To: design team
Subject: kick-off, paraffin embedding station

Histology laboratories need a bench station for embedding tissue in paraffin wax. It keeps wax molten, dispenses it into small steel moulds on a warm plate, and warms cassettes, moulds and forceps. One technician embeds about 200 blocks a day, usually with forceps in hand.

**Volume and cost.** 300 a year, at a factory cost of €1,600 or less. We are a sheet-metal workshop with a small machine shop. Tooling money is €10,000 in all, and two fitters do the assembly.

**Size.** With lids closed, at most 700 mm wide, 650 deep and 450 high, handles included. At most 32 kg empty, for a two-person lift.

**Work**
- At least 5.5 L of wax, used at 55 to 70 °C. A full, cold load melts within 3 hours, before staff arrive.
- Warm room for 120 loose cassettes of 40 x 28 x 6 mm, and as much again for moulds.
- Moulds up to 55 x 40 mm, with 70 mm clear height where they are filled.
- Six forceps kept warm; tips up to 6.5 x 3 mm.
- Wax starts without putting the forceps down, or by our foot pedal (12 mm round plug, two pins). It stops if the power fails.
- At least 0.8 L of spilt wax is caught and emptied without tools.
- Any lid opens with one hand and 15 N or less.

**Safety and care**
- 230 V, at most 1,100 W, on a standard C13 cord. IEC 61010-1 applies.
- With wax at 65 °C, cabinet surfaces where hands rest stay below 55 °C.
- No single control fault takes the wax above 130 °C.
- It is wiped daily with 70 % ethanol and wax remover.
- The dispensing gear can be changed with the tank full.

---

**What the brief turns into**

The hard cases are a full tank of solid wax, wax freezing anywhere on its way out, and hot metal within reach of resting hands. Sizes are in mm; heights are from the bench.

**1. Wax above the hand, so that it falls**

The tank sits in a head over the work plate. The tank's floor is 76 above the nozzle's tip and its rim 171 above, so gravity gives 0.8 x 9.81 x 0.076 to 0.171 = 0.6 to 1.3 kPa. A tank in the base would need a pump, which is one more heated, sealed and driven unit to pay for out of €1,600.

The tank is wide and shallow: 410 x 165 x 95 inside, 6.4 L. At half the width it would need 190 of depth, and the station would grow from 396 to 491 high, over the 450 limit.

**2. A folded steel cabinet**

Moulds for panels 600 wide would use up more than the €10,000 for tools. Folded sheet needs none of its own, so the cost aim decides for it. Most panels are 1.5 steel, powder coated. They add up to about 1.4 m², so 2 mm sheet would add 0.5 x 7.85 x 1.4 = 5.5 kg to an estimated 28 kg and miss the 32 kg limit.

**3. Hot pans that never touch the cabinet**

Welded straight to the deck, a well at 65 °C would heat it past 55 °C. So tank, wells and plate hang with their rims 4 below the cabinet's sheet, on laminate rings; of their fixings, only the tank's four screws bridge the gap in metal. A sponge gasket, squeezed from 6 to 4, closes each gap against spills.

The deck's strip between plate and well is only 19 wide. Two gaskets push it with 0.035 x 13 = 0.46 N/mm. Over 158 of length, plain sheet would bow about 0.65; a 1.5 x 10 rib on edge brings that to 0.03 or less.

**4. Aluminium pans heated from below**

Tank and wells are 5052 aluminium, which carries roughly nine times as much heat up the walls as stainless steel. A full tank takes about 5 kg x 300 kJ/kg = 1.5 MJ to melt. At 350 W that is 1.2 h before losses. To start it before the shift, the control board needs a clock; its circuit is not part of this design.

Wells and plate get 150 W each, the valve 100 W, the feed tube 25 W. With the controls the total is 935 W. Each of the six zones has a sensor, and a cut-out in series that opens at 110 °C if the control sticks on.

**5. A valve that needs no pressure**

A pilot-operated valve needs far more than 0.6 kPa to open. The choice is a direct-acting solenoid, shut by its spring when current fails. Its 1.5 stroke opens π x 4 x 1.5 = 19 mm² round a 4 bore of 12.6 mm², so the seat doesn't throttle the flow. A screw across the bore, turned by a thumbwheel under the nose, sets it.

An inductive sensor in the column wall responds to forceps held against its face; its rated 2 is for a 12 x 12 plate of mild steel. With no moving part, it has nothing for wax to jam. The pedal does the same job.

**6. A feed path that stays liquid and comes out**

An 8 x 1 stainless tube runs back from the valve, round a bend of 45 radius, and forward to a stop cock under the tank. A straight link would be shorter, but would leave no give for build error and no way out rearward. Heating tape covers the tube, but for a short end at the valve, and the cock's body, because a bare cock would run cooler than the tank and could plug. With the cock shut, valve and tube leave through the rear hatch under a full tank.

**7. Plate, forceps and spills**

The milled aluminium plate is 156 square. Its gutter and middle groove lead to a drain over a stainless drawer. A warm aluminium hood above the drawer melts the top of a wax heap before it can jam the drawer.

Six forceps stand in a lift-off block. The slots lean outward by 22°. At the nose's floor, 70 above the block, a forceps' axis is then 40 from the middle, where the nose reaches 35 at most. Upright forceps would strike the nose.

**8. A leak must miss the mains**

Power board and supply lie in the column under an aluminium drip tray. The tray runs out through the hatch and spills behind the cabinet.

**How the pieces are made**

- Cabinet: laser cut, folded, welded, powder coated. Bends have an inside radius of one thickness, except the nose's two large curves; tabs locate the main panels.
- Tank, wells and well trays: a folded trough with two welded ends; the tank is anodised black. The ends stand 3 inside the trough to leave a land for the fillet weld.
- Plate, forceps block and valve block: milled from 6061, with rounded inside corners.
- Nozzle, spout, flow screw, outlet, pillars and knobs: turned from bar.
- Well lids, rings, runners and thumbwheel: cut from phenolic laminate. Gaskets and insulation: die cut sponge.
- Bought: heaters, cut-outs, sensors, solenoid operator, stop cock, strainer, torque hinges, display, 12 V supply, C14 inlet with switch and fuse, pedal socket, lamp, feet.

**Order of assembly**

1. Weld the cabinet on the deck; coat it with earth points masked.
2. Bond the front films; fit lamp, sensor, supply, power board, inlet and earths.
3. Lift the heated and insulated tank in through the hatch; fit stop cock and drip tray.
4. Slide valve and tube into the nose; add flow screw, nozzle and thumbwheel.
5. Fit display and control board through the opening under the head.
6. Hang wells and plate from below; add pillars, base and feet.
7. Fit strainer, forceps block, lid and rear cover, then trays, well lids and drawer.

**Check against the brief**

Not yet in the model that follows: the catch pan and the rubber plug named below. The pan guards against burns, and both must be in it before release.

- Size: met without the catch pan, whose fit is still open. 622 wide, 578 deep from drawer knob to hinges, 396.5 high over the lid's knob.
- Mass: to be tested; about 28 kg estimated.
- Wax: met, 6.4 L to the tank's edge. Melting in 3 h: to be tested.
- Cassettes: to be tested. 120 take 0.81 L of a 1.88 L tray, a loose filling of 43 %. The other tray is the same.
- Moulds: met. The clear height is 81 under the thumbwheel at its lowest and 84 under the nozzle. A 55 x 40 mould, set crosswise and centred there, ends 23 - 20 = 3 short of the forceps block.
- Forceps: met. Six slots of 9 x 3.5 with round ends take a tip 7.3 x 3, though two tips that wide in one pair of slots meet about 3 above the block's foot. Wide handles are to be tested, as the rear pair's axes pass only 5 from the nose.
- Starting: met by the pedal socket; the sensor is to be tested with thin stainless forceps. The sensor's face is 147 behind the nozzle, a long reach; the pedal avoids it.
- Stop on power failure: the valve closes by spring; its seal is to be tested.
- Spilt wax: met, 124 x 240.8 x 36 = 1.07 L; the drawer pulls right out.
- Lid force: met at the hinges' rated torque. The tank lid needs (1.6 + 0.58) N m / 0.171 m = 12.8 N at its knob; a well lid weighs 4.3 N. The 15 N allow each hinge 0.99 N m, 24 % over its rating; the supplier's tolerance has to be confirmed within that.
- Power and cord: met, 935 W and a C14 inlet. IEC 61010-1: to be tested.
- Hand surfaces: to be tested. At 65 °C the front strip is estimated at 42 °C and the strip between well and plate at 50 °C. With wells and plate at 99 °C, the tank's highest setting, the latter would reach about 70 °C and burn a resting hand. The control therefore holds wells and plate to 70 °C at most, which gives an estimated 50 + 5 x 20 / 34 = 53 °C; only 2 below the limit, it is to be measured at that setting too.
- Fault temperature: to be tested with the 110 °C cut-outs.
- Wiping: the front film is unbroken over keys and display; resistance to be tested.
- Dispensing gear changed with a full tank: met for valve, nozzle and feed tube, once the tape's last turns are untied from the cock; to be tested for the stop cock itself. Alone, it would need an empty tank, so a rubber plug, 9.2 across and 8 long on a stem of 100, is to come in the box. Once the feed tube is off and the strainer out, it is pushed down the outlet's 8.8 bore until it covers the cross hole. The wax shut in below would stop it there, so the cock is opened over a cup before the plug is pushed on to the cock's thread, where 6 of its length fill plain bore. The wax pushes on it with 0.8 kPa x 61 mm² = 0.05 N. Squeezed by 4 %, rubber of 5 N/mm² presses with about 0.2 N/mm² on 166 mm² of bore, and at a friction of only 0.1 still holds 3 N. The cock is unscrewed only once nothing more runs out: if the plug leaks, it can still be shut. The plug's seal is to be tested.
- Cost: not costed. Before release, parts and labour must be priced against €1,600, the sponge's cutting dies and any other tools against €10,000, and the assembly hours for 300 a year set against two fitters. Brushing or tumbling the sheet edges adds labour.
- Leaks under the tank: missed. They end on the bench behind the station, and hot wax could run onto someone. A lift-off catch pan must hang under the drip tray's outlet and take a full tank's 6.4 L. Within the 650 of depth, the space between pedal socket and inlet is 427 wide, 156 high and 88 deep, which is only 5.9 L even before the pan's walls. Whether the pan reaches under the inlet and its cord, or the inlet moves, has to be worked out.

design.py (build123d, millimetres) builds the pieces and their assembly, and ends with product, the parts list, where each made piece names the folder of its shop programs. Its other words: bodies: what moves as one, the first standing still; joins: how the copies of a body hold; joints: a tree, each at 0 in the pose drawn; holds_by: the pair that keeps a setting, or hand, or load; stops: copies that meet at the end of a range; followers: pushed along until they touch; springs: their two ends; cables: drawn only; order: each copy with the way it comes from, and how far; show: about six seconds of the product at work; comes_out: pulls right out; in_place: wound, tied or threaded where it sits; yearly: how many are made in a year; spec: the ratings, loads, sizes and flows of such a product; fills: oil, gas, sand, potting or vacuum in a vessel, not drawn. Part 1 of 3:

FILE: design.py
"""Tissue embedding centre: a heated wax tank over a dispensing nose, a warm work plate, two warming wells and a waste drawer."""
from math import atan2, cos, radians, sin, tan

from build123d import *


# Cabinet, bent at a radius of one thickness
# The cut edges of all sheet metal are brushed or tumbled to 0.3 to 0.5; they are drawn square
T = 1.5
FOOT_H, FOOT_X, FOOT_YS = 20, 280, (30, 515)
BASE_W, BASE_INSET = 610, 5
DECK_W, DECK_D, DECK_Z, SKIRT = 622, 545, 115, 15
UNDER_DECK, FLOOR_Z = DECK_Z - T, FOOT_H + T
TOWER_W, COLUMN_Y, BACK_Y, HEAD_Z, TOP_Z = 618, 330, 542, 276, 375
INNER_W = TOWER_W - 2 * T
FACE_Y, FACE_LEAN = 246, 15
FACE_H = (TOP_Z - HEAD_Z) / cos(radians(FACE_LEAN))
NOSE_Y, NOSE_Z, NOSE_KNEE_Z, NOSE_ROOT_Z, NOSE_R = 167, 201.5, 237, 261, 12
NOSE_TIP_W, NOSE_ROOT_W = 53, 68
NOSE_TAPER = atan2((NOSE_ROOT_W - NOSE_TIP_W) / 2, FACE_Y - NOSE_Y)
PILLAR_HEX, PILLAR_L, PILLAR_TAPS = 17, UNDER_DECK - FLOOR_Z, [(8, 1.25, 24), (6, 1, 14)]  # thread, pitch and depth below and above
BACK_T, HATCH_W, HATCH_H, SILL_Z, HATCH_LAP = 2, 560, 162, 156, 15  # the back is thicker, for the hinges
HATCH_Z = SILL_Z + HATCH_H / 2
TAB, TAB_PLAY, TAB_XS, TAB_ZS, TAB_Y = 20, 0.2, (-190, 0, 190), (140, 250), 400  # tabs locate the panels, and are welded over and ground flush
SERVICE_AT, SERVICE_W, SERVICE_D, SERVICE_SCREWS = (175, 291), 226, 60, (242, 0, 2, 1)  # the way to display and control board, under the head
CLINCH_HOLE, STANDOFF_HOLE, STUD_HOLE, M4_HOLE, M3_HOLE, M12_HOLE = 5.4, 4.2, 6, 4.5, 3.2, 12.3
PORT_W, PORT_H, PORT_Z = 66, 62, NOSE_Z + 1  # where the valve goes in through the column's wall

# What is heated hangs a gap off the cabinet, on laminate rings; sponge, squeezed by a third, seals the gap
GAP, RING_D, FOAM_T, GASKET_W = 4, 12, 6, 6.5
PAN_R, PAN_LAP, RIM_T = 5, 3, 3
PAN_ENDS = 2 * (T + PAN_LAP)

# Tank and its lid
SEAT_T, LID_T, LID_W, LID_Y, LID_KNOB_Y = 2, 2, 454, 347, 390
TANK_Y, MOUTH_W, MOUTH_D = 436, 405, 132
TANK_W, TANK_D, TANK_H, TANK_RIM = 410, 165, 95, (460, 181)
TANK_SCREW_X, TANK_SCREW_PITCH, SUNK_HEAD, SINK_D, SINK_HOLE = 217, 110, 7.5, 8, 4.8
TANK_Z = TOP_Z - T - SEAT_T - GAP - RIM_T
TANK_FLOOR_Z = TANK_Z - TANK_H - T
DRIP_W, DRIP_D, DRIP_H, DRIP_STUD_X, DRIP_STUD_Z = 520, 218, 18, 200, -7
HINGE_X, HINGE_Z, HINGE_PITCH, HINGE_OFF, HINGE_LEAF, HINGE_BARREL, HINGE_SINK = 150, 350, 25, 8, 5, 11, 8.6
HINGE_PAD_L, HINGE_PAD_W = 42, 16

# Wells
WELL_X, WELL_Y, WELL_LID_W, WELL_LID_D, WELL_LID_T = 192, 187.5, 185, 257, 6
WELL_MOUTH, LIFT_LEAN = (WELL_LID_W + 2.5, WELL_LID_D + 5), 24  # a lid comes up and forward, from under the head
WELL_W, WELL_D, WELL_H, WELL_STUDS = 165, 239, 58, (120, 288)
TRAY_W, TRAY_D, TRAY_H, TRAY_GRIP = 152, 231, 55, 15

# Work plate and forceps block
PLATE_Y, PLATE_W, PLATE_T, BASIN_W = 200, 156, 19, 140
PAD_DEPTH, BASIN_DEPTH, GUTTER_DEPTH, GUTTER_W, GROOVE_W = 3, 6, 9, 6, 9
STEP_Y, BAY_W, DRAIN_Y = 5, 46, -8
PLATE_FLANGE, PLATE_STUDS, PLATE_EARTH_AT, PLATE_TAP = (170, 200), (120, 184), (0, 93), 8.5
RIB_X, RIB_Y, RIB_H = 88, 10, 10  # under the deck, between plate and well
WARMER_W, WARMER_D, WARMER_H = 36, 59, 22
SLOT_X, SLOT_YS, SLOT_L, SLOT_W, SLOT_ANGLE, POCKET_W, POCKET_D = 11.5, (17, 35, 53), 9, 3.5, 45, 10, 33.5
SLOT_LEAN, POCKET_DEPTH = 22, 3  # the slots lean outward, so that forceps clear the nose
SLOT_RUN = WARMER_H / cos(radians(SLOT_LEAN))
DOWELS, DOWEL_D, DOWEL_L, DOWEL_SEAT, DOWEL_SOCKET = [(-11, 6), (11, 6)], 5, 24, (4.98, 9), (5.2, 16)  # seat and socket: diameter and depth

# Drawer and knobs
DRAWER_FRONT_W, DRAWER_FRONT_H, DRAWER_T = 143, 52, 1.2
DRAWER_W, DRAWER_H, DRAWER_L, DRAWER_BACK_H, DRAWER_PLAY = 124, 40, 245, 36, 1.2
LEAD_L, LEAD_ANGLE, RUNNER_X, RUNNER_T = 15, 25, 45, 4
GUIDE_X, GUIDE_H = DRAWER_W / 2 + DRAWER_T + DRAWER_PLAY, RUNNER_T + DRAWER_T + DRAWER_H + DRAWER_PLAY
GUIDE_Y, GUIDE_L = 10, 270
HOOD_W, HOOD_L, HOOD_H, HOOD_T = 92, 130, 25, 2
KNOB_D, KNOB_H, KNOB_RIM_Z, KNOB_FOOT_D, KNOB_NECK_D, KNOB_TAP = 26, 21, 17, 18, 8, 9

# Controls, measured from the middle of the head's face
FASCIA_W, FASCIA_H, FILM_T = 578, 80, 0.125
DISPLAY_X, DISPLAY_W, DISPLAY_H, GLASS_W, GLASS_H = 70.5, 117, 52, 107, 42
KEY_D, KEY_X, KEY_STEP, SIDE_KEY_X, LED_X = 16, 186.5, 23, 229.5, 249
KEYS = [(KEY_X, KEY_STEP), (KEY_X, -KEY_STEP), (KEY_X - KEY_STEP, 0), (KEY_X + KEY_STEP, 0), (SIDE_KEY_X, KEY_STEP), (SIDE_KEY_X, -KEY_STEP)]
STANDOFF_L, BOARD_T, BUTTON_D, CAP_D, KEY_TRAVEL, DISPLAY_T = 10, 1.6, 6.8, 11.5, 0.3, 8
DISPLAY_HOLES, CONTROL_X, CONTROL_SIZE, CONTROL_HOLES = (123, 62, 2, 2), 210, (136, 76), (56, 64, 3, 2)
SWITCH_PINS, FACE_PLAY = (12.5, 5), 0.7
PLUGS = {"display": (-63, 0), "sensors": (64, 0), "heaters": (56, 14), "supply": (56, -16), "valve": (47, 22), "lamp": (47, 11), "switch": (47, -11), "pedal": (47, -22)}
PLUG_PITCH = {**dict.fromkeys(PLUGS, 2.54), "supply": 3.96, "lamp": 2.5, "pedal": 2}  # Molex KK; JST VH, XH and PH, so that the two-pole leads can't be swapped
SWITCH_X, SWITCH_Z, SWITCH_D, BRACKET_H = 75, 181, 12, 10

# Wax path: but for the nozzle's tip, it lies inside the nose and under the tank
NOZZLE_Y, NOZZLE_L, NOZZLE_TIP_D, NOZZLE_BORE = 182, 14, 5, 2.5
JET_THREAD, JET_THREAD_L, JET_HEX, JET_HEX_H, JET_HOLE = 8, PLATE_T - GUTTER_DEPTH, 13, 8.5, 17  # M8 x 1
SPOUT_L, SPOUT_TIP_D, SPOUT_BORE = 31, 8, 4.5
SPACER_T, VALVE_W, VALVE_H, VALVE_FRONT, VALVE_REAR = 4, 40, 26, -8, 46  # from the nozzle's axis
VALVE_Z = NOSE_Z + T + SPACER_T
BORE_D, BORE_Z, SEAT_Y, PORT_Y, THROTTLE_Y, STROKE = 4, 12, 32, 34, 24, 1.5
CHAMBER_D, CREST_D, CREST_H, NOZZLE_TAP = 11, 5, 0.8, JET_THREAD_L + 1.5
CARTRIDGE_X, CARTRIDGE_Z, CARTRIDGE_D, CARTRIDGE_L, GRUB_Y, GRUB_L = -15, 18, 6.5, 40, 40, 5
VALVE_SCREWS, VALVE_EARTH_AT, VALVE_CLAMP_AT = [(-15, THROTTLE_Y), (15, THROTTLE_Y)], (14, 36), (0, 10)
RING_SEAT, G18, G18_PITCH, G18_CORE, ELBOW_H = 1.2, 9.728, 0.907, 8.8, 10  # G1/8 to ISO 228
THROTTLE_D, THROTTLE_PITCH, THROTTLE_L, THROTTLE_NECK, SHANK_D, SHANK_L, STEM_D, STEM_L = 6, 0.75, 16.5, 4.8, 8, 8.5, 6, 11.5
THROTTLE_TURNS, THROTTLE_SET, WHEEL_D, WHEEL_T, KEEPER_T = 5, 2, 20, 6, 1.2  # turns from open to shut, and as drawn
SHANK_SEAT, THROTTLE_TAP = SHANK_L - SPACER_T - T + THROTTLE_TURNS * THROTTLE_PITCH, 16
TUBE_Y, TUBE_Z = NOZZLE_Y + PORT_Y + ELBOW_H, VALVE_Z + VALVE_H + ELBOW_H
TUBE_D, BEND_R, BEND_Y, TAPE_D, TAPE_BARE, TAPE_PROBE_Y = 8, 45, 440, 14, 24, 350  # the valve's end stays bare, for its nut to run back
ELBOW_D, ELBOW_ARM = 11, [(10, 0, 8), (-14, 8, 22)]  # body, arm and nut of elbow and stop cock
COCK_WRAP, NUT_WRAP = (17, -11, 7), [(TAPE_D, 0, 7), (20, 7, 25)]  # the tape on the stop cock: diameter, from and to
OUTLET_X, OUTLET_Y, OUTLET_H = -2 * BEND_R, 384, TANK_FLOOR_Z - TUBE_Z - ELBOW_H
OUTLET_D, OUTLET_TAP, COLLAR_D, COLLAR_H, COLLAR_LEAD, WEEP_D, WEEP_Z = 22, 9, 14, 8, 2, 4, 3

# Pad heaters: size, pattern of studs, and the middle of the window for leads, cut-out and sensor
TANK_PAD, WELL_PAD = ((380, 105), (110, 80, 4, 2), (110, 0)), ((140, 170), (120, 110, 2, 2), (0, DRAIN_Y))  # the plate takes a well's pad
PAD_T, TANK_PAD_Y, WINDOW, CLAMP_X, CAPSULE_X, CAPSULE_H = 1.5, 20, (76, 30), 22, 9, 4

# Electrical parts in the column, under the drip tray
POWER_AT, POWER_SIZE, POWER_HOLES = (180, 390), (142, 64), (132, 54, 2, 2)
TERMINALS, TERMINAL_PITCH = [(17 * (k - 3), 23) for k in range(7)], 7.5
POWER_PLUG, POWER_T = (-8, -26), 2
SUPPLY_AT, SUPPLY_HOLES, EARTH_AT, GROMMET_AT, GROMMET_D = (160, 490), (55, 0, 2, 1), (250, 460), (75, 425), 20
INLET_AT, PEDAL_AT, LAMP_AT = (230, 134), (-230, 134), (-110, 295)
LUG_T, LUG_SEAT = 1.6, 1.6  # on a stud, a lug sits on a washer that clears the stud's flange

# Inside the inlet's two-pole switch, from the rocker's pivot: in each pole a sprung plunger slides over a knife edge and tips the contact blade on it
ROCKER_AT, ROCKER_TILT, ROCKER_HEEL, TRUNNION_D, TRUNNION_L = (0, 14, 2), 9, (8.2, -3), 1.2, 14.6
POLE_YS, POLE_L, POLE_W, BARREL_D, BARREL_L = (3.5, -3.5), 12, 5, 4.6, 14
FULCRUM, BLADE_TILT, BLADE_T, CONTACT_X = 16, 12, 0.6, 4
CLICK_D, CLICK_SEAT, CLICK_TRAVEL = 3, 1, 1
CLICK_WIRE, CLICK_COILS, CLICK_SPRING_D, CLICK_SPRING_L, CLICK_FREE_L, CLICK_RATE = 0.3, 10, 2.6, 8, 10.5, 0.58
CLICK_REACH = (FULCRUM * cos(radians(BLADE_TILT)) - BLADE_T - CLICK_D / 2) / cos(radians(ROCKER_TILT + BLADE_TILT))  # to the centre of the plunger's round tip

UP, DOWN = (Align.CENTER, Align.CENTER, Align.MIN), (Align.CENTER, Align.CENTER, Align.MAX)


def face_y(z):
    return FACE_Y + (z - HEAD_Z) * tan(radians(FACE_LEAN))


def grid(*pattern):
    return GridLocations(*pattern, *(2, 2)[len(pattern) - 2:]).local_locations


FACE = Pos(0, face_y((HEAD_Z + TOP_Z) / 2), (HEAD_Z + TOP_Z) / 2) * Rot(90 - FACE_LEAN, 0, 0)
HEAD_LINE = [(BACK_Y, TOP_Z), (face_y(TOP_Z), TOP_Z), (face_y(NOSE_ROOT_Z), NOSE_ROOT_Z), (NOSE_Y, NOSE_KNEE_Z), (NOSE_Y, NOSE_Z)]
COVER_SCREWS = [(x * (HATCH_W + HATCH_LAP) / 2, HATCH_Z + z * (HATCH_H / 2 - HATCH_LAP)) for x in (-1, 1) for z in (-1, 1)]
HINGE_XS = [side * HINGE_X + k * HINGE_PITCH / 2 for side in (-1, 1) for k in (-1, 1)]
SIDE_TABS = [(side * INNER_W / 2, z) for side in (-1, 1) for z in TAB_ZS]


def inset(points, t):
    """The line that runs t to the left of the points."""
    p = [Vector(*q) for q in points]
    left = [Vector(a.Y - b.Y, b.X - a.X).normalized() for a, b in zip(p, p[1:])]
    mitres = [left[0], *((m + n) / (1 + m.dot(n)) for m, n in zip(left, left[1:])), left[-1]]
    return [a + t * m for a, m in zip(p, mitres)]


def folded(points, t=T, radii=None):
    """The section of a folded sheet: one face runs through the points, the metal lies to their left."""
    p, q = inset(points, 0), inset(points, t)
    with BuildSketch() as section:
        Polygon(*p, *q[::-1], align=None)
        for k, r in enumerate(radii or [t] * (len(p) - 2), 1):
            outer, inner = (p[k], q[k]) if (p[k] - p[k - 1]).cross(p[k + 1] - p[k]).Z > 0 else (q[k], p[k])
            fillet(section.vertices().sort_by_distance(inner)[0], r)
            fillet(section.vertices().sort_by_distance(outer)[0], r + t)
    return section.sketch


def tray(wide, deep, high):
    """Four walls folded up from a floor, closing at the corners."""
    with BuildPart() as part:
        for plane, span, length in ((Plane.XZ, wide, deep), (Plane.YZ, deep, wide)):
            with BuildSketch(plane):
                add(folded([(-span / 2, high), (-span / 2, 0), (span / 2, 0), (span / 2, high)]))
            extrude(amount=length / 2 - 2 * T, both=True)
        with BuildSketch(Plane.XY.offset(2 * T)):
            with GridLocations(0, deep - T, 1, 2):
                Rectangle(wide, T)
            with GridLocations(wide - T, 0, 2, 1):
                Rectangle(T, deep - 2 * T - 0.4)
        extrude(amount=high - 2 * T)
    return part.part


def trough(length, span, depth, grip=0, t=T, r=PAN_R):
    """Floor and two walls, by their inside sizes, hanging from z = 0; a grip is each wall's edge turned in."""
    line = [(span / 2, 0), (span / 2, -depth), (-span / 2, -depth), (-span / 2, 0)]
    with BuildPart() as part:
        with BuildSketch(Plane.YZ):
            add(folded([(span / 2 - grip, 0), *line, (grip - span / 2, 0)], t, [t, r, r, t]) if grip else folded(line, t, [r, r]))
        extrude(amount=length / 2, both=True)
    return part.part


def trough_end(span, depth, t=T, r=PAN_R):
    """The wall that stands in a trough, a land for the fillet weld from its end."""
    with BuildPart() as part:
        with BuildSketch(Plane.YZ) as outline:
            Rectangle(span, depth, align=(Align.CENTER, Align.MAX))
            fillet(outline.vertices().group_by(Axis.Y)[0], r)
        extrude(amount=t)
    return part.part


def gasket(wide, deep, r):
    with BuildPart() as part:
        with BuildSketch():
            RectangleRounded(wide + 2 * GASKET_W, deep + 2 * GASKET_W, 4)
            RectangleRounded(wide, deep, r, mode=Mode.SUBTRACT)
        extrude(amount=FOAM_T / 2, both=True)
    return part.part


# ---------------------------------------------------------------- cabinet

def make_base():
    with BuildPart() as base:
        with Locations((0, DECK_D / 2, FOOT_H)):
            add(tray(BASE_W, DECK_D - 2 * BASE_INSET, UNDER_DECK - FOOT_H))
        with Locations((0, BASE_INSET, FOOT_H)):
            Box(2 * GUIDE_X, 10, T + GUIDE_H, align=UP, mode=Mode.SUBTRACT)
        with BuildSketch(Plane.XY.offset(FOOT_H)):
            with Locations(*[(x, y) for x in (-FOOT_X, FOOT_X) for y in FOOT_YS]):
                Circle(4.5)
            with Locations((0, 430)), GridLocations(15, 0, 16, 1):  # vents
                SlotOverall(60, 4, rotation=90)
        extrude(amount=T, mode=Mode.SUBTRACT)
    return base.part


def make_deck():
    with BuildPart() as deck:
        with Locations(Pos(0, DECK_D / 2, DECK_Z) * Rot(180, 0, 0)):
            add(tray(DECK_W, DECK_D, SKIRT))
        with BuildSketch(Plane.XY.offset(DECK_Z)):
            with Locations((-WELL_X, WELL_Y), (WELL_X, WELL_Y)):
                RectangleRounded(*WELL_MOUTH, 3)
            with Locations((0, PLATE_Y)):
                RectangleRounded(PLATE_W + 2, PLATE_W + 2, 2)
            with Locations(POWER_AT), GridLocations(*POWER_HOLES):
                Circle(STANDOFF_HOLE / 2)
            with Locations(SUPPLY_AT), GridLocations(*SUPPLY_HOLES):
                Circle(1.75)
            with Locations(GROMMET_AT):
                Circle(GROMMET_D / 2)
            with Locations(*[(x, COLUMN_Y + T / 2) for x in TAB_XS]):
                Rectangle(TAB + TAB_PLAY, T + TAB_PLAY)
        extrude(amount=-T, mode=Mode.SUBTRACT)
    return deck.part


def make_rib():
    """Keeps the deck's narrow strip between plate and well flat on their two gaskets."""
    with BuildPart() as rib:
        Box(T, COLUMN_Y - RIB_Y, RIB_H, align=(Align.CENTER, Align.MIN, Align.MAX))
    return rib.part


def make_column():
    with BuildPart() as column:
        with BuildSketch(Plane.YZ):
            add(folded([(face_y(HEAD_Z + T) + T / cos(radians(FACE_LEAN)), HEAD_Z), (COLUMN_Y, HEAD_Z), (COLUMN_Y, DECK_Z)]))
        extrude(amount=INNER_W / 2, both=True)
        with BuildSketch(Plane.XZ.offset(-COLUMN_Y)):
            with Locations((0, PORT_Z)):
                RectangleRounded(PORT_W, PORT_H, 3, align=(Align.CENTER, Align.MIN))
            with Locations((SWITCH_X, SWITCH_Z)):
                Circle(SWITCH_D / 2 + 0.5)
        extrude(amount=-T, mode=Mode.SUBTRACT)
        with BuildSketch(Plane.XZ.offset(-COLUMN_Y)):
            with Locations(*[(x, DECK_Z) for x in TAB_XS]):
                Rectangle(TAB, 2 * T)
            with Locations(*SIDE_TABS):
                Rectangle(2 * T, TAB)
        extrude(amount=-T)
        with BuildSketch(Plane.XY.offset(HEAD_Z)):
            with Locations(LAMP_AT):
                Circle(M12_HOLE / 2)
            with Locations(SERVICE_AT):
                RectangleRounded(SERVICE_W, SERVICE_D, 5)
                with GridLocations(*SERVICE_SCREWS):
                    Circle(CLINCH_HOLE / 2)
        extrude(amount=T, mode=Mode.SUBTRACT)
    return column.part


def make_service_cover():
    with BuildPart() as cover:
        with BuildSketch():
            RectangleRounded(SERVICE_SCREWS[0] + 16, SERVICE_D + 10, 4)
            with GridLocations(*SERVICE_SCREWS):
                Circle(M4_HOLE / 2, mode=Mode.SUBTRACT)
        extrude(amount=-T)
    return cover.part


def make_head():
    """Top, face and the nose's front in one piece."""
    with BuildPart() as head:
        with BuildSketch(Plane.YZ):
            add(folded(HEAD_LINE, radii=[T, NOSE_R, NOSE_R]))
        extrude(amount=INNER_W / 2, both=True)
        with BuildPart(mode=Mode.SUBTRACT):
            with Locations(FACE * Pos(0, -FACE_H / 2)):
                Box(TOWER_W, 150, 200, align=(Align.CENTER, Align.MAX, Align.CENTER))
            with BuildSketch():
                Polygon(*[(s * (NOSE_TIP_W / 2 + (y - NOSE_Y) * tan(NOSE_TAPER)), y) for s, y in ((-1, 0), (1, 0), (1, COLUMN_Y), (-1, COLUMN_Y))], align=None)
            extrude(amount=TOP_Z, mode=Mode.SUBTRACT)
        with BuildSketch(Plane.XY.offset(TOP_Z)), Locations((0, BACK_Y)):
            RectangleRounded(LID_W + 2, 2 * (BACK_Y - LID_Y + 1), 2)
        extrude(amount=-T, mode=Mode.SUBTRACT)
        with Locations((0, TAB_Y, TOP_Z)), GridLocations(INNER_W, 0, 2, 1):
            Box(2 * T, TAB, T, align=DOWN)
        with BuildSketch(Plane(FACE)):
            with Locations((DISPLAY_X, 0)):
                Rectangle(GLASS_W, GLASS_H)
                with GridLocations(*DISPLAY_HOLES):
                    Circle(STANDOFF_HOLE / 2)
            with Locations((CONTROL_X, 0)), GridLocations(*CONTROL_HOLES):
                Circle(STANDOFF_HOLE / 2)
            with Locations(*KEYS):
                Circle(CAP_D / 2 + FACE_PLAY)
            with Locations((LED_X, 0)):
                Circle(2)
        extrude(amount=-T, mode=Mode.SUBTRACT)
    return head.part


def make_side():
    with BuildPart() as side:
        with BuildSketch(Plane.YZ) as outline:
            Polygon((COLUMN_Y, DECK_Z), (BACK_Y, DECK_Z), *HEAD_LINE[:2], (FACE_Y, HEAD_Z), (COLUMN_Y, HEAD_Z), align=None)
            fillet(outline.vertices().sort_by_distance(HEAD_LINE[1])[0], 2 * T)
            fillet(outline.vertices().sort_by_distance((COLUMN_Y, HEAD_Z))[0], T)
            for y, t in ((COLUMN_Y, T), (BACK_Y, BACK_T)):
                with Locations(*[(y, z) for z in TAB_ZS]):
                    Rectangle(2 * t, TAB + TAB_PLAY, mode=Mode.SUBTRACT)
            with Locations((TAB_Y, TOP_Z)):
                Rectangle(TAB + TAB_PLAY, 2 * T, mode=Mode.SUBTRACT)
        extrude(amount=T / 2, both=True)
    return side.part


def make_nose():
    """Floor and both cheeks, which spread toward the column."""
    cheek = Plane((NOSE_TIP_W / 2, NOSE_Y, 0), x_dir=(sin(NOSE_TAPER), cos(NOSE_TAPER), 0), z_dir=(cos(NOSE_TAPER), -sin(NOSE_TAPER), 0))
    _, _, root, knee, tip = inset(HEAD_LINE, T)
    line = [(tip.X, NOSE_Z + 2 * T), (COLUMN_Y - 0.3, NOSE_Z + 2 * T), (COLUMN_Y - 0.3, HEAD_Z), (face_y(HEAD_Z) + T / cos(radians(FACE_LEAN)), HEAD_Z), (root.X, root.Y), (knee.X, knee.Y)]
    line = [((y - NOSE_Y) / cos(NOSE_TAPER), z) for y, z in line]
    front, rear = [cheek.from_local_coords((u, NOSE_Z, -2 * T)) for u, _ in line[:2]]
    with BuildPart() as nose:
        with BuildSketch(cheek) as outline:
            Polygon(*line, align=None)
            for k, r in ((2, T), (4, NOSE_R + T), (5, NOSE_R)):
                fillet(outline.vertices().sort_by_distance(line[k])[0], r)
        extrude(amount=-T)
        with BuildSketch(Plane(front, x_dir=cheek.z_dir, z_dir=-cheek.x_dir)), Locations((0, 2 * T)):
            Circle(2 * T)
            Circle(T, mode=Mode.SUBTRACT)
            Rectangle(2 * T, 2 * T, align=(Align.MIN, Align.MAX), mode=Mode.INTERSECT)
        extrude(amount=line[0][0] - line[1][0])
        mirror(about=Plane.YZ)
        with BuildSketch(Plane.XY.offset(NOSE_Z)):
            Polygon((front.X, front.Y), (rear.X, rear.Y), (-rear.X, rear.Y), (-front.X, front.Y), align=None)
            with Locations((0, NOZZLE_Y)):
                Circle(JET_HOLE / 2, mode=Mode.SUBTRACT)
                with Locations((0, THROTTLE_Y)):
                    Circle(SHANK_D / 2 + 0.5, mode=Mode.SUBTRACT)
                with Locations(*VALVE_SCREWS):
                    Circle(M4_HOLE / 2, mode=Mode.SUBTRACT)
        extrude(amount=T)
    return nose.part


def make_seat():
    """Lies under the head's top: the lid sinks into the step, the tank hangs below."""
    with BuildPart() as seat:
        with BuildSketch():
            with Locations((0, BACK_Y - BACK_T - TANK_Y)):
                Rectangle(LID_W + 36, BACK_Y - LID_Y + 15, align=(Align.CENTER, Align.MAX))
            RectangleRounded(MOUTH_W, MOUTH_D, 1, mode=Mode.SUBTRACT)
        extrude(amount=-SEAT_T)
        with GridLocations(2 * TANK_SCREW_X, TANK_SCREW_PITCH, 2, 2):
            CounterSinkHole(SINK_HOLE / 2, SINK_D / 2, counter_sink_angle=90)
    return seat.part


def make_back():
    with BuildPart() as back:
        with BuildSketch(Plane.XZ):
            with Locations((0, DECK_Z)):
                Rectangle(INNER_W, TOP_Z - T - DECK_Z, align=(Align.CENTER, Align.MIN))
            with Locations(*SIDE_TABS):
                Rectangle(2 * T, TAB)
            with Locations((0, HATCH_Z)):
                RectangleRounded(HATCH_W, HATCH_H, 15, mode=Mode.SUBTRACT)
            with Locations(*COVER_SCREWS):
                Circle(CLINCH_HOLE / 2, mode=Mode.SUBTRACT)
            with Locations(*[(x, HINGE_Z - HINGE_PITCH / 2) for x in HINGE_XS]):  # the hinges are set so that the lid lies flat
                SlotOverall(7, M4_HOLE, rotation=90, mode=Mode.SUBTRACT)
            with Locations(INLET_AT):  # IEC 60320 C14 with fuse and switch; masked for painting, as its snaps take exactly 2
                RectangleRounded(47.5, 27.5, 1, mode=Mode.SUBTRACT)
            with Locations(PEDAL_AT):
                Circle(M12_HOLE / 2, mode=Mode.SUBTRACT)
        extrude(amount=BACK_T)
    return back.part


def make_cover():
    with BuildPart() as cover:
        with BuildSketch(Plane.XZ):
            with Locations((0, HATCH_Z)):
                RectangleRounded(HATCH_W + 2 * HATCH_LAP, HATCH_H + HATCH_LAP, 4)
            with Locations((0, HATCH_Z + DRIP_H / 2)), GridLocations(20, 80, 24, 2):
                SlotOverall(40, 4, rotation=90, mode=Mode.SUBTRACT)
            with Locations((0, SILL_Z)):
                RectangleRounded(DRIP_W + PAN_ENDS + 3, 2 * (DRIP_H + T + 1), 1, mode=Mode.SUBTRACT)
            with Locations(*COVER_SCREWS):
                Circle(M4_HOLE / 2, mode=Mode.SUBTRACT)
        extrude(amount=-T)
    return cover.part


def make_pillar():
    with BuildPart() as pillar:
        with BuildSketch():
            RegularPolygon(PILLAR_HEX / 2, 6, major_radius=False)
        extrude(amount=PILLAR_L / 2, both=True)
        for end, (d, _, depth) in zip(pillar.faces().filter_by(Plane.XY).sort_by(Axis.Z), PILLAR_TAPS):
            with Locations(end):
                CounterBoreHole(d / 2, d / 2 + 1, 2, depth)
    return pillar.part


def make_bracket():  # holds the metal switch behind the column's wall
    with BuildPart() as bracket:
        with BuildSketch():
            add(folded([(-32, 0), (-15, 0), (-15, BRACKET_H), (15, BRACKET_H), (15, 0), (32, 0)]))
        extrude(amount=12, both=True)
        with BuildSketch(Plane.XZ):
            Circle(SWITCH_D / 2 + 0.25)
        extrude(amount=-BRACKET_H - T, mode=Mode.SUBTRACT)
    return bracket.part


# ---------------------------------------------------------------- tank, wells, lids, drawer

def make_tank():
    with BuildPart() as tank:
        add(trough(TANK_W + PAN_ENDS, TANK_D, TANK_H))
        with Locations((OUTLET_X, OUTLET_Y - TANK_Y)):
            Hole(COLLAR_D / 2 + 0.1)
    return tank.part


def make_tank_end():
    return trough_end(TANK_D, TANK_H)


def tank_frame(hole, t):
    with BuildPart() as frame:
        with BuildSketch():
            RectangleRounded(*TANK_RIM, 4)
            RectangleRounded(TANK_W, TANK_D, 1.5, mode=Mode.SUBTRACT)
            with GridLocations(2 * TANK_SCREW_X, TANK_SCREW_PITCH, 2, 2):
                Circle(hole / 2, mode=Mode.SUBTRACT)
        extrude(amount=t / 2, both=True)
    return frame.part


def make_tank_rim():  # one flat face for the gasket, all round
    return tank_frame(CLINCH_HOLE, RIM_T)


def make_tank_gasket():
    return tank_frame(RING_D, FOAM_T)


def make_insulator():
    with BuildPart() as ring:
        Cylinder(RING_D / 2, GAP, align=UP)
        Hole(STUD_HOLE / 2)
    return ring.part


def make_outlet():
    """Its collar leads the strainer on, and a cross hole lets the tank run empty."""
    with BuildPart() as outlet:
        Cylinder(OUTLET_D / 2, OUTLET_H, align=DOWN)
        Cylinder(COLLAR_D / 2, T + COLLAR_H, align=UP)
        chamfer(outlet.edges().group_by(Axis.Z)[-1], COLLAR_LEAD)
        Hole(G18_CORE / 2)
        with Locations((0, 0, -OUTLET_H)):
            Cylinder(G18 / 2, OUTLET_TAP, align=UP, mode=Mode.SUBTRACT)
        with Locations(Pos(0, 0, WEEP_Z) * Rot(90, 0, 0)):
            Hole(WEEP_D / 2)
    return outlet.part


def make_drip_tray():
    """Roofs the mains parts, under the tank and all its joints; it runs out through the hatch and spills behind the cabinet."""
    with BuildPart() as drip:
        add(trough(DRIP_W + PAN_ENDS, DRIP_D, DRIP_H, r=T))
        with Locations((0, DRIP_D / 2, -DRIP_H)):
            Box(60, 10, 16, mode=Mode.SUBTRACT)
        with BuildSketch(Plane.XZ.offset(DRIP_D / 2)):
            with Locations((SWITCH_X, 0)):
                RectangleRounded(70, 16, 2)
            with Locations((-DRIP_STUD_X, DRIP_STUD_Z), (DRIP_STUD_X, DRIP_STUD_Z)):
                Circle(STUD_HOLE / 2 + 0.5)
        extrude(amount=T, mode=Mode.SUBTRACT)
    return drip.part


def make_drip_end():
    return trough_end(DRIP_D, DRIP_H, r=T)


def make_well():
    return trough(WELL_W + PAN_ENDS, WELL_D, WELL_H)


def make_well_end():
    return trough_end(WELL_D, WELL_H)


def make_well_rim():  # the lid's ledge, the gasket's face and two ears for the studs
    with BuildPart() as rim:
        with BuildSketch():
            RectangleRounded(*[size + 2 * GASKET_W + 1.5 for size in WELL_MOUTH], 4)
            RectangleRounded(*[size + 18 for size in WELL_STUDS], 4)
            RectangleRounded(WELL_W, WELL_D, 1.5, mode=Mode.SUBTRACT)
            with GridLocations(*WELL_STUDS, 2, 2):
                Circle(STUD_HOLE / 2, mode=Mode.SUBTRACT)
        extrude(amount=RIM_T)
    return rim.part


def make_well_gasket():
    return gasket(*WELL_MOUTH, 3)


def make_well_tray():  # holds the wax and the cassettes, and lifts out by its two grips
    return trough(TRAY_W + PAN_ENDS, TRAY_D, TRAY_H, TRAY_GRIP)


def make_tray_end():
    return trough_end(TRAY_D, TRAY_H - T)


def backing(size, studs, window, t=T, hole=STUD_HOLE - 1):
    """The plate that presses a pad heater against its floor; the pad has the same outline."""
    with BuildPart() as plate:
        with BuildSketch():
            RectangleRounded(*size, 2)
            with GridLocations(*studs):
                Circle(hole / 2, mode=Mode.SUBTRACT)
            with Locations(window):
                RectangleRounded(*WINDOW, 2, mode=Mode.SUBTRACT)
        extrude(amount=-t)
    return plate.part


def make_tank_backing():
    return backing(*TANK_PAD)


def make_backing():
    return backing(*WELL_PAD)


def make_clamp():  # holds a cut-out and a sensor against the metal
    with BuildPart() as clamp:
        with BuildSketch():
            RectangleRounded(2 * CAPSULE_X + 8, 12, 2)
            Circle(M4_HOLE / 2, mode=Mode.SUBTRACT)
        extrude(amount=-T)
    return clamp.part


def jacket(length, span, depth, pad, pad_y=0):
    """Sponge wrapped round a trough and its heater, open at the pad's window and nuts."""
    _, studs, window = pad
    with BuildPart() as part:
        with Locations((0, 0, -6)):
            add(trough(length, span + 2 * T, depth + 2 * T + PAD_T - 6, t=FOAM_T, r=PAN_R + T))
        with BuildSketch(), Locations((0, pad_y)):
            with Locations(window):
                RectangleRounded(*WINDOW, 2)
            with GridLocations(*studs):
                Circle(6)
        extrude(amount=-2 * depth, mode=Mode.SUBTRACT)
    return part.part


def make_tank_jacket():
    with BuildPart() as part:
        add(jacket(TANK_W, TANK_D, TANK_H, TANK_PAD, TANK_PAD_Y))
        with Locations((OUTLET_X, OUTLET_Y - TANK_Y)):
            Hole(OUTLET_D / 2 + 1)
    return part.part


def make_well_jacket():
    return jacket(WELL_W, WELL_D, WELL_H, WELL_PAD)


def make_tank_lid():
    rear = BACK_Y + HINGE_OFF
    with BuildPart() as lid:
        with BuildSketch(Plane.YZ):
            add(folded([(LID_Y, TOP_Z - T), (rear - LID_T, TOP_Z - T), (rear - LID_T, HINGE_Z + 3)], LID_T))
        extrude(amount=LID_W / 2, both=True)
        fillet(lid.edges().filter_by(Axis.Z).group_by(Axis.Y)[0], 2)
        with Locations((0, LID_KNOB_Y, TOP_Z)):
            Hole(M4_HOLE / 2)
        with BuildSketch(Plane.XZ.offset(-rear)), Locations(*[(x, HINGE_Z + HINGE_PITCH / 2) for x in HINGE_XS]):
            Circle(CLINCH_HOLE / 2)
        extrude(amount=LID_T, mode=Mode.SUBTRACT)
    return lid.part


def make_hinge_pad():
    with BuildPart() as pad:
        Box(HINGE_PAD_L, HINGE_PAD_W, HINGE_OFF, align=UP)
        with GridLocations(HINGE_PITCH, 0, 2, 1):
            Hole(M4_HOLE / 2)
    return pad.part


def make_well_lid():
    with BuildPart() as lid:
        with BuildSketch():
            RectangleRounded(WELL_LID_W, WELL_LID_D, 3)
            Circle(M4_HOLE / 2, mode=Mode.SUBTRACT)
        extrude(amount=WELL_LID_T)
    return lid.part


def make_drawer():
    """Three tabs, turned in behind the back wall, lead it into its opening."""
    wall, lead = DRAWER_W / 2 + DRAWER_T, radians(LEAD_ANGLE)
    with BuildPart() as pan:
        add(trough(DRAWER_L, DRAWER_W, DRAWER_H, t=DRAWER_T, r=2 * DRAWER_T))
        for turn, y, z, wide in ((90, 0, -DRAWER_H - DRAWER_T, DRAWER_W - 20), (0, -wall, -15, 30), (180, wall, -15, 30)):
            with BuildSketch(Plane(Pos(DRAWER_L / 2, y, z) * Rot(turn, 0, 0))):
                add(folded([(0, 0), (2, 0), (2 + LEAD_L * cos(lead), LEAD_L * sin(lead))], DRAWER_T))
            extrude(amount=wide / 2, both=True)
    return pan.part


def make_drawer_back():  # lower than the sides, to pass under the hood
    return trough_end(DRAWER_W, DRAWER_BACK_H, DRAWER_T, 2 * DRAWER_T)


def make_drawer_front():
    with BuildPart() as front:
        with BuildSketch():
            RectangleRounded(DRAWER_FRONT_W, DRAWER_FRONT_H, 2)
            Circle(M4_HOLE / 2, mode=Mode.SUBTRACT)
        extrude(amount=DRAWER_T)
    return front.part


def make_guide():
    """A tunnel that guides the drawer and keeps a hand from heaters and wires; the hood fills its roof's opening to 2 all round."""
    with BuildPart() as guide:
        with BuildSketch(Plane.XZ.offset(-GUIDE_Y)):
            add(folded([(-GUIDE_X - 18, 0), (-GUIDE_X, 0), (-GUIDE_X, GUIDE_H), (GUIDE_X, GUIDE_H), (GUIDE_X, 0), (GUIDE_X + 18, 0)]))
        extrude(amount=-GUIDE_L)
        with BuildSketch(Plane.XY.offset(GUIDE_H)), Locations((0, PLATE_Y)):
            RectangleRounded(HOOD_W + 4, HOOD_L + 4, 2)
        extrude(amount=T, mode=Mode.SUBTRACT)
    return guide.part


def make_guide_end():
    return trough_end(2 * GUIDE_X, GUIDE_H, r=T)


def make_runner():  # carries the drawer clear of drops on the floor
    with BuildPart() as runner:
        with BuildSketch():
            RectangleRounded(10, DRAWER_L, 2, align=(Align.CENTER, Align.MIN))
        extrude(amount=RUNNER_T)
    return runner.part


def make_hood():
    """Brings the plate's heat down to the drawer's rim, where it melts the top off a growing heap of wax."""
    leg, edge = HOOD_W / 2, WELL_PAD[0][0] / 2
    with BuildPart() as hood:
        with BuildSketch(Plane.XZ):
            add(folded([(-edge, 0), (-leg, 0), (-leg, -HOOD_H), (leg, -HOOD_H), (leg, 0), (edge, 0)], HOOD_T))
        extrude(amount=HOOD_L / 2, both=True)
        with GridLocations(*WELL_PAD[1]):
            Hole(STUD_HOLE / 2 - 0.25)
        with Locations((0, DRAIN_Y)):
            Hole(SPOUT_TIP_D / 2 + 1)
    return hood.part


def knob_profile():
    """Radius against height, from the foot's edge over the neck to the crown."""
    foot, neck, rim = KNOB_FOOT_D / 2, KNOB_NECK_D / 2, KNOB_D / 2
    with BuildLine() as line:
        Line((foot, 0), (foot, 1.5))
        TangentArc((neck, 8), (foot, 1.5), tangent=(0, -1))
        cove = TangentArc((neck, 8), (neck + 3.5, 13), tangent=(0, 1))
        TangentArc(cove @ 1, (rim, KNOB_RIM_Z - 0.5), tangent=cove % 1)
        Line((rim, KNOB_RIM_Z - 0.5), (rim, KNOB_RIM_Z + 0.5))
        TangentArc((0, KNOB_H), (rim, KNOB_RIM_Z + 0.5), tangent=(1, 0))
    return line.line


def make_knob():
    with BuildPart() as knob:
        with BuildSketch(Plane.XZ):
            with BuildLine():
                add(knob_profile())
                Polyline((0, KNOB_H), (0, KNOB_TAP), (2, KNOB_TAP), (2, 0), (KNOB_FOOT_D / 2, 0))  # M4
            make_face()
        revolve(axis=Axis.Z)
    return knob.part


# ---------------------------------------------------------------- work plate

def make_plate():
    """Its top lies at z = 0. Wax runs from the two rear pads and the floor into the gutter, and along the groove to the drain."""
    with BuildPart() as plate:
        with BuildSketch():
            RectangleRounded(PLATE_W, PLATE_W, 1.5)
        extrude(amount=-PLATE_T)
        with BuildSketch(Plane.XY.offset(-PLATE_T)):
            RectangleRounded(*PLATE_FLANGE, 4)
            with GridLocations(*PLATE_STUDS, 2, 2):
                Circle(STUD_HOLE / 2, mode=Mode.SUBTRACT)
        extrude(amount=PLATE_T - T - GAP)
        for wide, front, rear, depth in BASINS:
            with BuildSketch(), Locations((0, (front + rear) / 2)):
                RectangleRounded(wide, rear - front, GUTTER_W / 2)
            extrude(amount=-depth, mode=Mode.SUBTRACT)
        with BuildSketch():
            RectangleRounded(BASIN_W, BASIN_W, GUTTER_W / 2)
            Rectangle(BASIN_W - 2 * GUTTER_W, BASIN_W - 2 * GUTTER_W, mode=Mode.SUBTRACT)
        extrude(amount=-GUTTER_DEPTH, mode=Mode.SUBTRACT)
        with Locations((0, DRAIN_Y)):
            Hole(JET_THREAD / 2)
        with Locations((0, STEP_Y, -BASIN_DEPTH)), Locations(*DOWELS):
            CounterBoreHole(2.4, DOWEL_SEAT[0] / 2, DOWEL_SEAT[1], DOWEL_SEAT[1] + 1)
        with Locations((0, 0, -PLATE_T)), Locations(*PLATE_SCREWS):  # M4
            Cylinder(2, PLATE_TAP, align=UP, mode=Mode.SUBTRACT)
    return plate.part


BASINS = [(BASIN_W, -BASIN_W / 2, BASIN_W / 2, PAD_DEPTH), (BASIN_W, -BASIN_W / 2, STEP_Y, BASIN_DEPTH),
          (BAY_W, -GUTTER_W, BASIN_W / 2, BASIN_DEPTH), (GROOVE_W, -BASIN_W / 2, BASIN_W / 2, GUTTER_DEPTH)]
PLATE_SCREWS = [*[tuple(at.position)[:2] for at in grid(*WELL_PAD[1])], (CLAMP_X, DRAIN_Y), PLATE_EARTH_AT]


def make_gasket():
    return gasket(PLATE_W + 0.4, PLATE_W + 0.4, 1.5)


def make_warmer():
    """The forceps block lifts off two dowels. Its three slots a side run right through, and drain into the plate's groove."""
    with BuildPart() as warmer:
        Box(WARMER_W, WARMER_D, WARMER_H, align=(Align.CENTER, Align.MIN, Align.MIN))
        fillet(warmer.edges().filter_by(Axis.Z), 1)
        for side in (-1, 1):
            with BuildSketch(Plane(Pos(side * SLOT_X, 0, WARMER_H) * Rot(0, side * SLOT_LEAN, 0))), Locations(*[(0, y) for y in SLOT_YS]):
                SlotOverall(SLOT_L, SLOT_W, rotation=-side * SLOT_ANGLE)
            extrude(amount=SLOT_RUN + 3, both=True, mode=Mode.SUBTRACT)
        with BuildSketch(Plane.XY.offset(WARMER_H)), Locations((0, WARMER_D)):
            RectangleRounded(POCKET_W, 2 * POCKET_D, 1.5)
        extrude(amount=-POCKET_DEPTH, mode=Mode.SUBTRACT)
        with Locations(*DOWELS):
            Cylinder(DOWEL_SOCKET[0] / 2, DOWEL_SOCKET[1], align=UP, mode=Mode.SUBTRACT)
    return warmer.part


def jet(length, tip, bore):
    """A hexagon with an M8 x 1 thread above z = 0 and a tip below."""
    with BuildPart() as part:
        with BuildSketch():
            RegularPolygon(JET_HEX / 2, 6, major_radius=False)
        extrude(amount=-JET_HEX_H)
        Cylinder(tip / 2, length, align=DOWN)
        Cylinder(JET_THREAD / 2 - 0.7, 2, align=UP)
        with Locations((0, 0, 2)):
            Cylinder(JET_THREAD / 2, JET_THREAD_L - 2, align=UP)
        chamfer(part.edges().group_by(Axis.Z)[-1], 0.5)
        Hole(bore / 2)
    return part.part


def make_spout():
    return jet(SPOUT_L, SPOUT_TIP_D, SPOUT_BORE)


def make_nozzle():
    return jet(NOZZLE_L, NOZZLE_TIP_D, NOZZLE_BORE)


# ---------------------------------------------------------------- valve

def make_valve():
    """Wax enters from above, stands in the plunger's chamber, and leaves through the seat past the flow screw."""
    with BuildPart() as valve:
        with Locations((0, VALVE_FRONT, 0)):
            Box(VALVE_W, VALVE_REAR - VALVE_FRONT, VALVE_H, align=(Align.CENTER, Align.MIN, Align.MIN))
        for face, holes in VALVE_HOLES.items():
            for at, steps in holes:
                for d, depth, *thread in steps:
                    with Locations(VALVE_FACES[face] * Pos(*at)):
                        Cylinder(d / 2, depth, align=DOWN, mode=Mode.SUBTRACT)
        with BuildSketch(Plane.XZ.offset(-SEAT_Y)), Locations((0, BORE_Z)):  # leaves a narrow crest for the plunger's rubber tip
            Circle(CHAMBER_D / 2)
            Circle(CREST_D / 2, mode=Mode.SUBTRACT)
        extrude(amount=CREST_H, mode=Mode.SUBTRACT)
    return valve.part


# Each face with its holes: place, then diameter and depth of each step, and the pitch where it is tapped
VALVE_FACES = {"bottom": Rot(0, 180, 0), "top": Pos(0, 0, VALVE_H), "rear": Pos(0, VALVE_REAR) * Rot(-90, 0, 0)}
VALVE_HOLES = {
    "bottom": [((0, 0), [(12, RING_SEAT), (7, BORE_Z + 3), (JET_THREAD, NOZZLE_TAP, 1)]),
               ((0, THROTTLE_Y), [(SHANK_D + 2 * RING_SEAT, 2), (SHANK_D + 0.2, SHANK_SEAT), (THROTTLE_D - THROTTLE_PITCH, THROTTLE_TAP + 1.5), (THROTTLE_D, THROTTLE_TAP, THROTTLE_PITCH)]),
               *[(at, [(3.3, 11.7), (4, 10.5, 0.7)]) for at in VALVE_SCREWS]],
    "top": [((0, PORT_Y), [(G18_CORE, 10), (G18, 8, G18_PITCH)]), *[(at, [(3.3, 9.5), (4, 8, 0.7)]) for at in (VALVE_EARTH_AT, VALVE_CLAMP_AT)],
            ((CARTRIDGE_X, GRUB_Y), [(2.5, VALVE_H - CARTRIDGE_Z), (3, 6.5, 0.5)])],
    "rear": [((0, -BORE_Z), [(16, RING_SEAT), (CHAMBER_D, VALVE_REAR - SEAT_Y), (BORE_D, VALVE_REAR - 1), (12, 7, 1)]),
             ((CARTRIDGE_X, -CARTRIDGE_Z), [(CARTRIDGE_D - 0.2, CARTRIDGE_L + 1), (CARTRIDGE_D, CARTRIDGE_L)])]}


def make_spacer():  # keeps the valve's heat from the nose
    with BuildPart() as spacer:
        with BuildSketch():
            with Locations((0, VALVE_REAR)):
                RectangleRounded(VALVE_W, VALVE_REAR + 12, 3, align=(Align.CENTER, Align.MAX))
            Circle(JET_HOLE / 2, mode=Mode.SUBTRACT)
            with Locations((0, THROTTLE_Y)):
                Circle(SHANK_D / 2 + 0.2, mode=Mode.SUBTRACT)
            with Locations(*VALVE_SCREWS):
                Circle(M4_HOLE / 2, mode=Mode.SUBTRACT)
        extrude(amount=-SPACER_T)
    return spacer.part


def make_throttle():
    """The flow screw: its M6 x 0.75 plug crosses the bore. Its shank runs in the O-ring, and stops on the block above and on the keeper below."""
    with BuildPart() as screw:
        Cylinder(SHANK_D / 2, SHANK_L, align=UP)
        chamfer(screw.edges().group_by(Axis.Z)[-1], 0.5)
        Cylinder(THROTTLE_NECK / 2, THROTTLE_L, align=UP)
        with Locations((0, 0, THROTTLE_L)):
            Cylinder(THROTTLE_D / 2, THROTTLE_L - SHANK_L - 2, align=DOWN)
        chamfer(screw.edges().group_by(Axis.Z)[-1], 0.5)
        Cylinder(STEM_D / 2, STEM_L, align=DOWN)
    return screw.part


def make_keeper():
    with BuildPart() as keeper:
        with BuildSketch():
            with Locations((0, THROTTLE_Y)):
                RectangleRounded(VALVE_W + 2, 14, 3)
                Circle(STEM_D / 2 + 0.2, mode=Mode.SUBTRACT)
            with Locations(*VALVE_SCREWS):
                Circle(M4_HOLE / 2, mode=Mode.SUBTRACT)
        extrude(amount=-KEEPER_T)
    return keeper.part


def make_wheel():  # under the nose; laminate, so that it stays cool
    with BuildPart() as wheel:
        with BuildSketch():
            Circle(WHEEL_D / 2)
            Circle(STEM_D / 2 + 0.1, mode=Mode.SUBTRACT)
            with PolarLocations(WHEEL_D / 2 + 1, 8, start_angle=22.5):
                Circle(2, mode=Mode.SUBTRACT)
        extrude(amount=WHEEL_T / 2, both=True)
        Cylinder(1.5, WHEEL_D, rotation=(0, 90, 0), align=UP, mode=Mode.SUBTRACT)  # M3
    return wheel.part

def hairpin(d, bore, short=0):
    """From the valve back, round the bend, and forward into the stop cock."""
    with BuildPart() as part:
        with BuildLine():
            Line((0, TUBE_Y + short), (0, BEND_Y))
            CenterArc((-BEND_R, BEND_Y), BEND_R, 0, 180)
            Line((OUTLET_X, BEND_Y), (OUTLET_X, OUTLET_Y + ELBOW_H))
        with BuildSketch(Plane.XZ.offset(-TUBE_Y - short)):
            Circle(d / 2)
            Circle(bore / 2, mode=Mode.SUBTRACT)
        sweep()
    return part.part


def make_tube():
    """The bend takes up 3 mm of error between tank and nose, and lets valve and tube come out rearward under the tank."""
    return hairpin(TUBE_D, TUBE_D - 2)


# ---------------------------------------------------------------- controls

def make_fascia():
    """The membrane panel's lower film: its openings leave the overlay free to give over the keys."""
    with BuildPart() as fascia:
        add(make_overlay())
        with BuildSketch():
            with Locations((DISPLAY_X, 0)):
                Rectangle(DISPLAY_W, DISPLAY_H)
            with Locations(*KEYS):
                Circle(KEY_D / 2)
            with Locations((LED_X, 0)):
                Circle(1.7)
        extrude(amount=FILM_T, mode=Mode.SUBTRACT)
    return fascia.part


def make_overlay():
    """One unbroken film over keys, display and lamp."""
    with BuildPart() as overlay:
        with BuildSketch():
            RectangleRounded(FASCIA_W, FASCIA_H, 9)
        extrude(amount=FILM_T)
    return overlay.part


def make_control_board():
    with BuildPart() as board:
        with BuildSketch():
            Rectangle(*CONTROL_SIZE)
            with GridLocations(*CONTROL_HOLES):
                Circle(M3_HOLE / 2, mode=Mode.SUBTRACT)
            with Locations((-CONTROL_X, 0)):
                with Locations(*KEYS), GridLocations(*SWITCH_PINS, 2, 2):
                    Circle(0.65, mode=Mode.SUBTRACT)
                with Locations((LED_X, 0)), GridLocations(2.54, 0, 2, 1):
                    Circle(0.45, mode=Mode.SUBTRACT)
        extrude(amount=BOARD_T)
    return board.part


def make_power_board():
    with BuildPart() as board:
        Box(*POWER_SIZE, POWER_T, align=UP)
        with GridLocations(*POWER_HOLES):
            Hole(M3_HOLE / 2)
    return board.part


# ---------------------------------------------------------------- bought parts

def stack(*steps, bore=0):
    """Round steps (diameter, from z, to z) on one axis; a negative diameter is a hexagon's width across flats."""
    with BuildPart() as part:
        for d, low, high in steps:
            with BuildSketch(Plane.XY.offset(low)):
                Circle(d / 2) if d > 0 else RegularPolygon(-d / 2, 6, major_radius=False)
            extrude(amount=high - low)
        if bore:
            Hole(bore / 2, 200)
    return part.part


def make_screw(d, length, head, high, sunk=False, socket=0):
    """A pan, button or countersunk head with a cross recess or a hexagon socket."""
    top = 0 if sunk else high
    with BuildPart() as screw:
        Cylinder(d / 2, length, align=DOWN)
        if sunk:
            Cone(d / 2, head / 2, (head - d) / 2, align=DOWN)
        else:
            Cylinder(head / 2, high, align=UP)
            fillet(screw.edges().group_by(Axis.Z)[-1], high * 0.7)
        with BuildSketch(Plane.XY.offset(top)):
            if socket:
                RegularPolygon(socket / 2, 6, major_radius=False)
            else:
                Rectangle(d, d / 4)
                Rectangle(d / 4, d)
        extrude(amount=-0.35 * d, mode=Mode.SUBTRACT)
    return screw.part


def make_dowel():
    with BuildPart() as dowel:
        Cylinder(DOWEL_D / 2, DOWEL_L, align=UP)
        chamfer(dowel.edges().filter_by(GeomType.CIRCLE), 0.5)
    return dowel.part


def make_ring(bore, cord):
    with BuildPart() as ring:
        Torus((bore + cord) / 2, cord / 2)
    return ring.part


def make_foot():
    with BuildPart() as foot:
        Cone(16.8, 20, FOOT_H, align=DOWN)
        fillet(foot.edges().group_by(Axis.Z)[0], 2.4)
        add(make_foot_stud(), mode=Mode.SUBTRACT)
    return foot.part


def make_foot_stud():
    return stack((38, -2, 0), (8, 0, 23))


def make_leaf(side, low, high):
    """One leaf of a torque hinge 40 x 40, with its barrel from low to high along the pin."""
    with BuildPart() as leaf:
        with Locations((side * 12.9, 0)):
            Box(14.2, 40, HINGE_LEAF, align=UP)
        fillet(leaf.edges().filter_by(Axis.Z).sort_by(lambda e: side * e.center().X)[-2:], 3)
        chamfer(leaf.faces().sort_by(Axis.Z)[-1].edges().sort_by(lambda e: side * e.center().X)[1:], 0.6)
        with Locations((side * 2.95, (low + high) / 2)):
            Box(5.9, high - low, HINGE_LEAF, align=UP)
        with Locations(Pos(0, 0, HINGE_BARREL / 2) * Rot(-90, 0, 0)):
            add(stack((HINGE_BARREL, low, high)))
            add(stack((5.04, low, high)), mode=Mode.SUBTRACT)
        with Locations((side * HINGE_PITCH / 2, 0, HINGE_LEAF)), GridLocations(0, HINGE_PITCH, 1, 2):
            CounterSinkHole(2.15, HINGE_SINK / 2, counter_sink_angle=90)
    return leaf.part


def make_hinge_pin():
    with BuildPart() as pin:
        with Locations((0, 0, HINGE_BARREL / 2)):
            Cylinder(2.5, 39, rotation=(90, 0, 0))
    return pin.part


def make_strainer():
    with BuildPart() as strainer:
        add(stack((COLLAR_D + 2, 0, 26), (3, 26, STRAINER_H)))
        Cylinder(COLLAR_D / 2 + 0.2, 25, align=UP, mode=Mode.SUBTRACT)
        with Locations((0, 0, 12)), PolarLocations(COLLAR_D / 2, 16):  # the mesh
            Box(4, 1.2, 23, mode=Mode.SUBTRACT)
        with Locations((0, 0, STRAINER_H)):
            Sphere(5)
    return strainer.part


STRAINER_H = 96  # its grip stands above the wax


def make_elbow():
    """Its thread points down from z = 0, the tube goes in from +y."""
    with BuildPart() as elbow:
        add(stack((G18, -7, 0), (-14, 0, 3), (ELBOW_D, 3, ELBOW_H)))
        with Locations(Pos(0, 0, ELBOW_H) * Rot(-90, 0, 0)):
            Sphere(5.4)
            add(stack(*ELBOW_ARM))
            add(stack((5, 0, ELBOW_H), (8, ELBOW_H, 22)), mode=Mode.SUBTRACT)
        add(stack((6, -7, ELBOW_H + 2.8)), mode=Mode.SUBTRACT)
    return elbow.part


def make_cock():
    """An elbow with a quarter-turn ball, which is not drawn."""
    with BuildPart() as cock:
        add(make_elbow())
        add(stack((ELBOW_D, ELBOW_H + 3, 22)))
        add(stack((7, 16, 18), (5, 18, 22)), mode=Mode.SUBTRACT)
    return cock.part


def make_cock_handle():
    with BuildPart() as handle:
        add(stack((6.9, 16, 18), (4.9, 18, 23), (9, 23, 30)))
        with Locations((0, 0, 24)):
            Box(4, 24, 6, align=UP)
    return handle.part
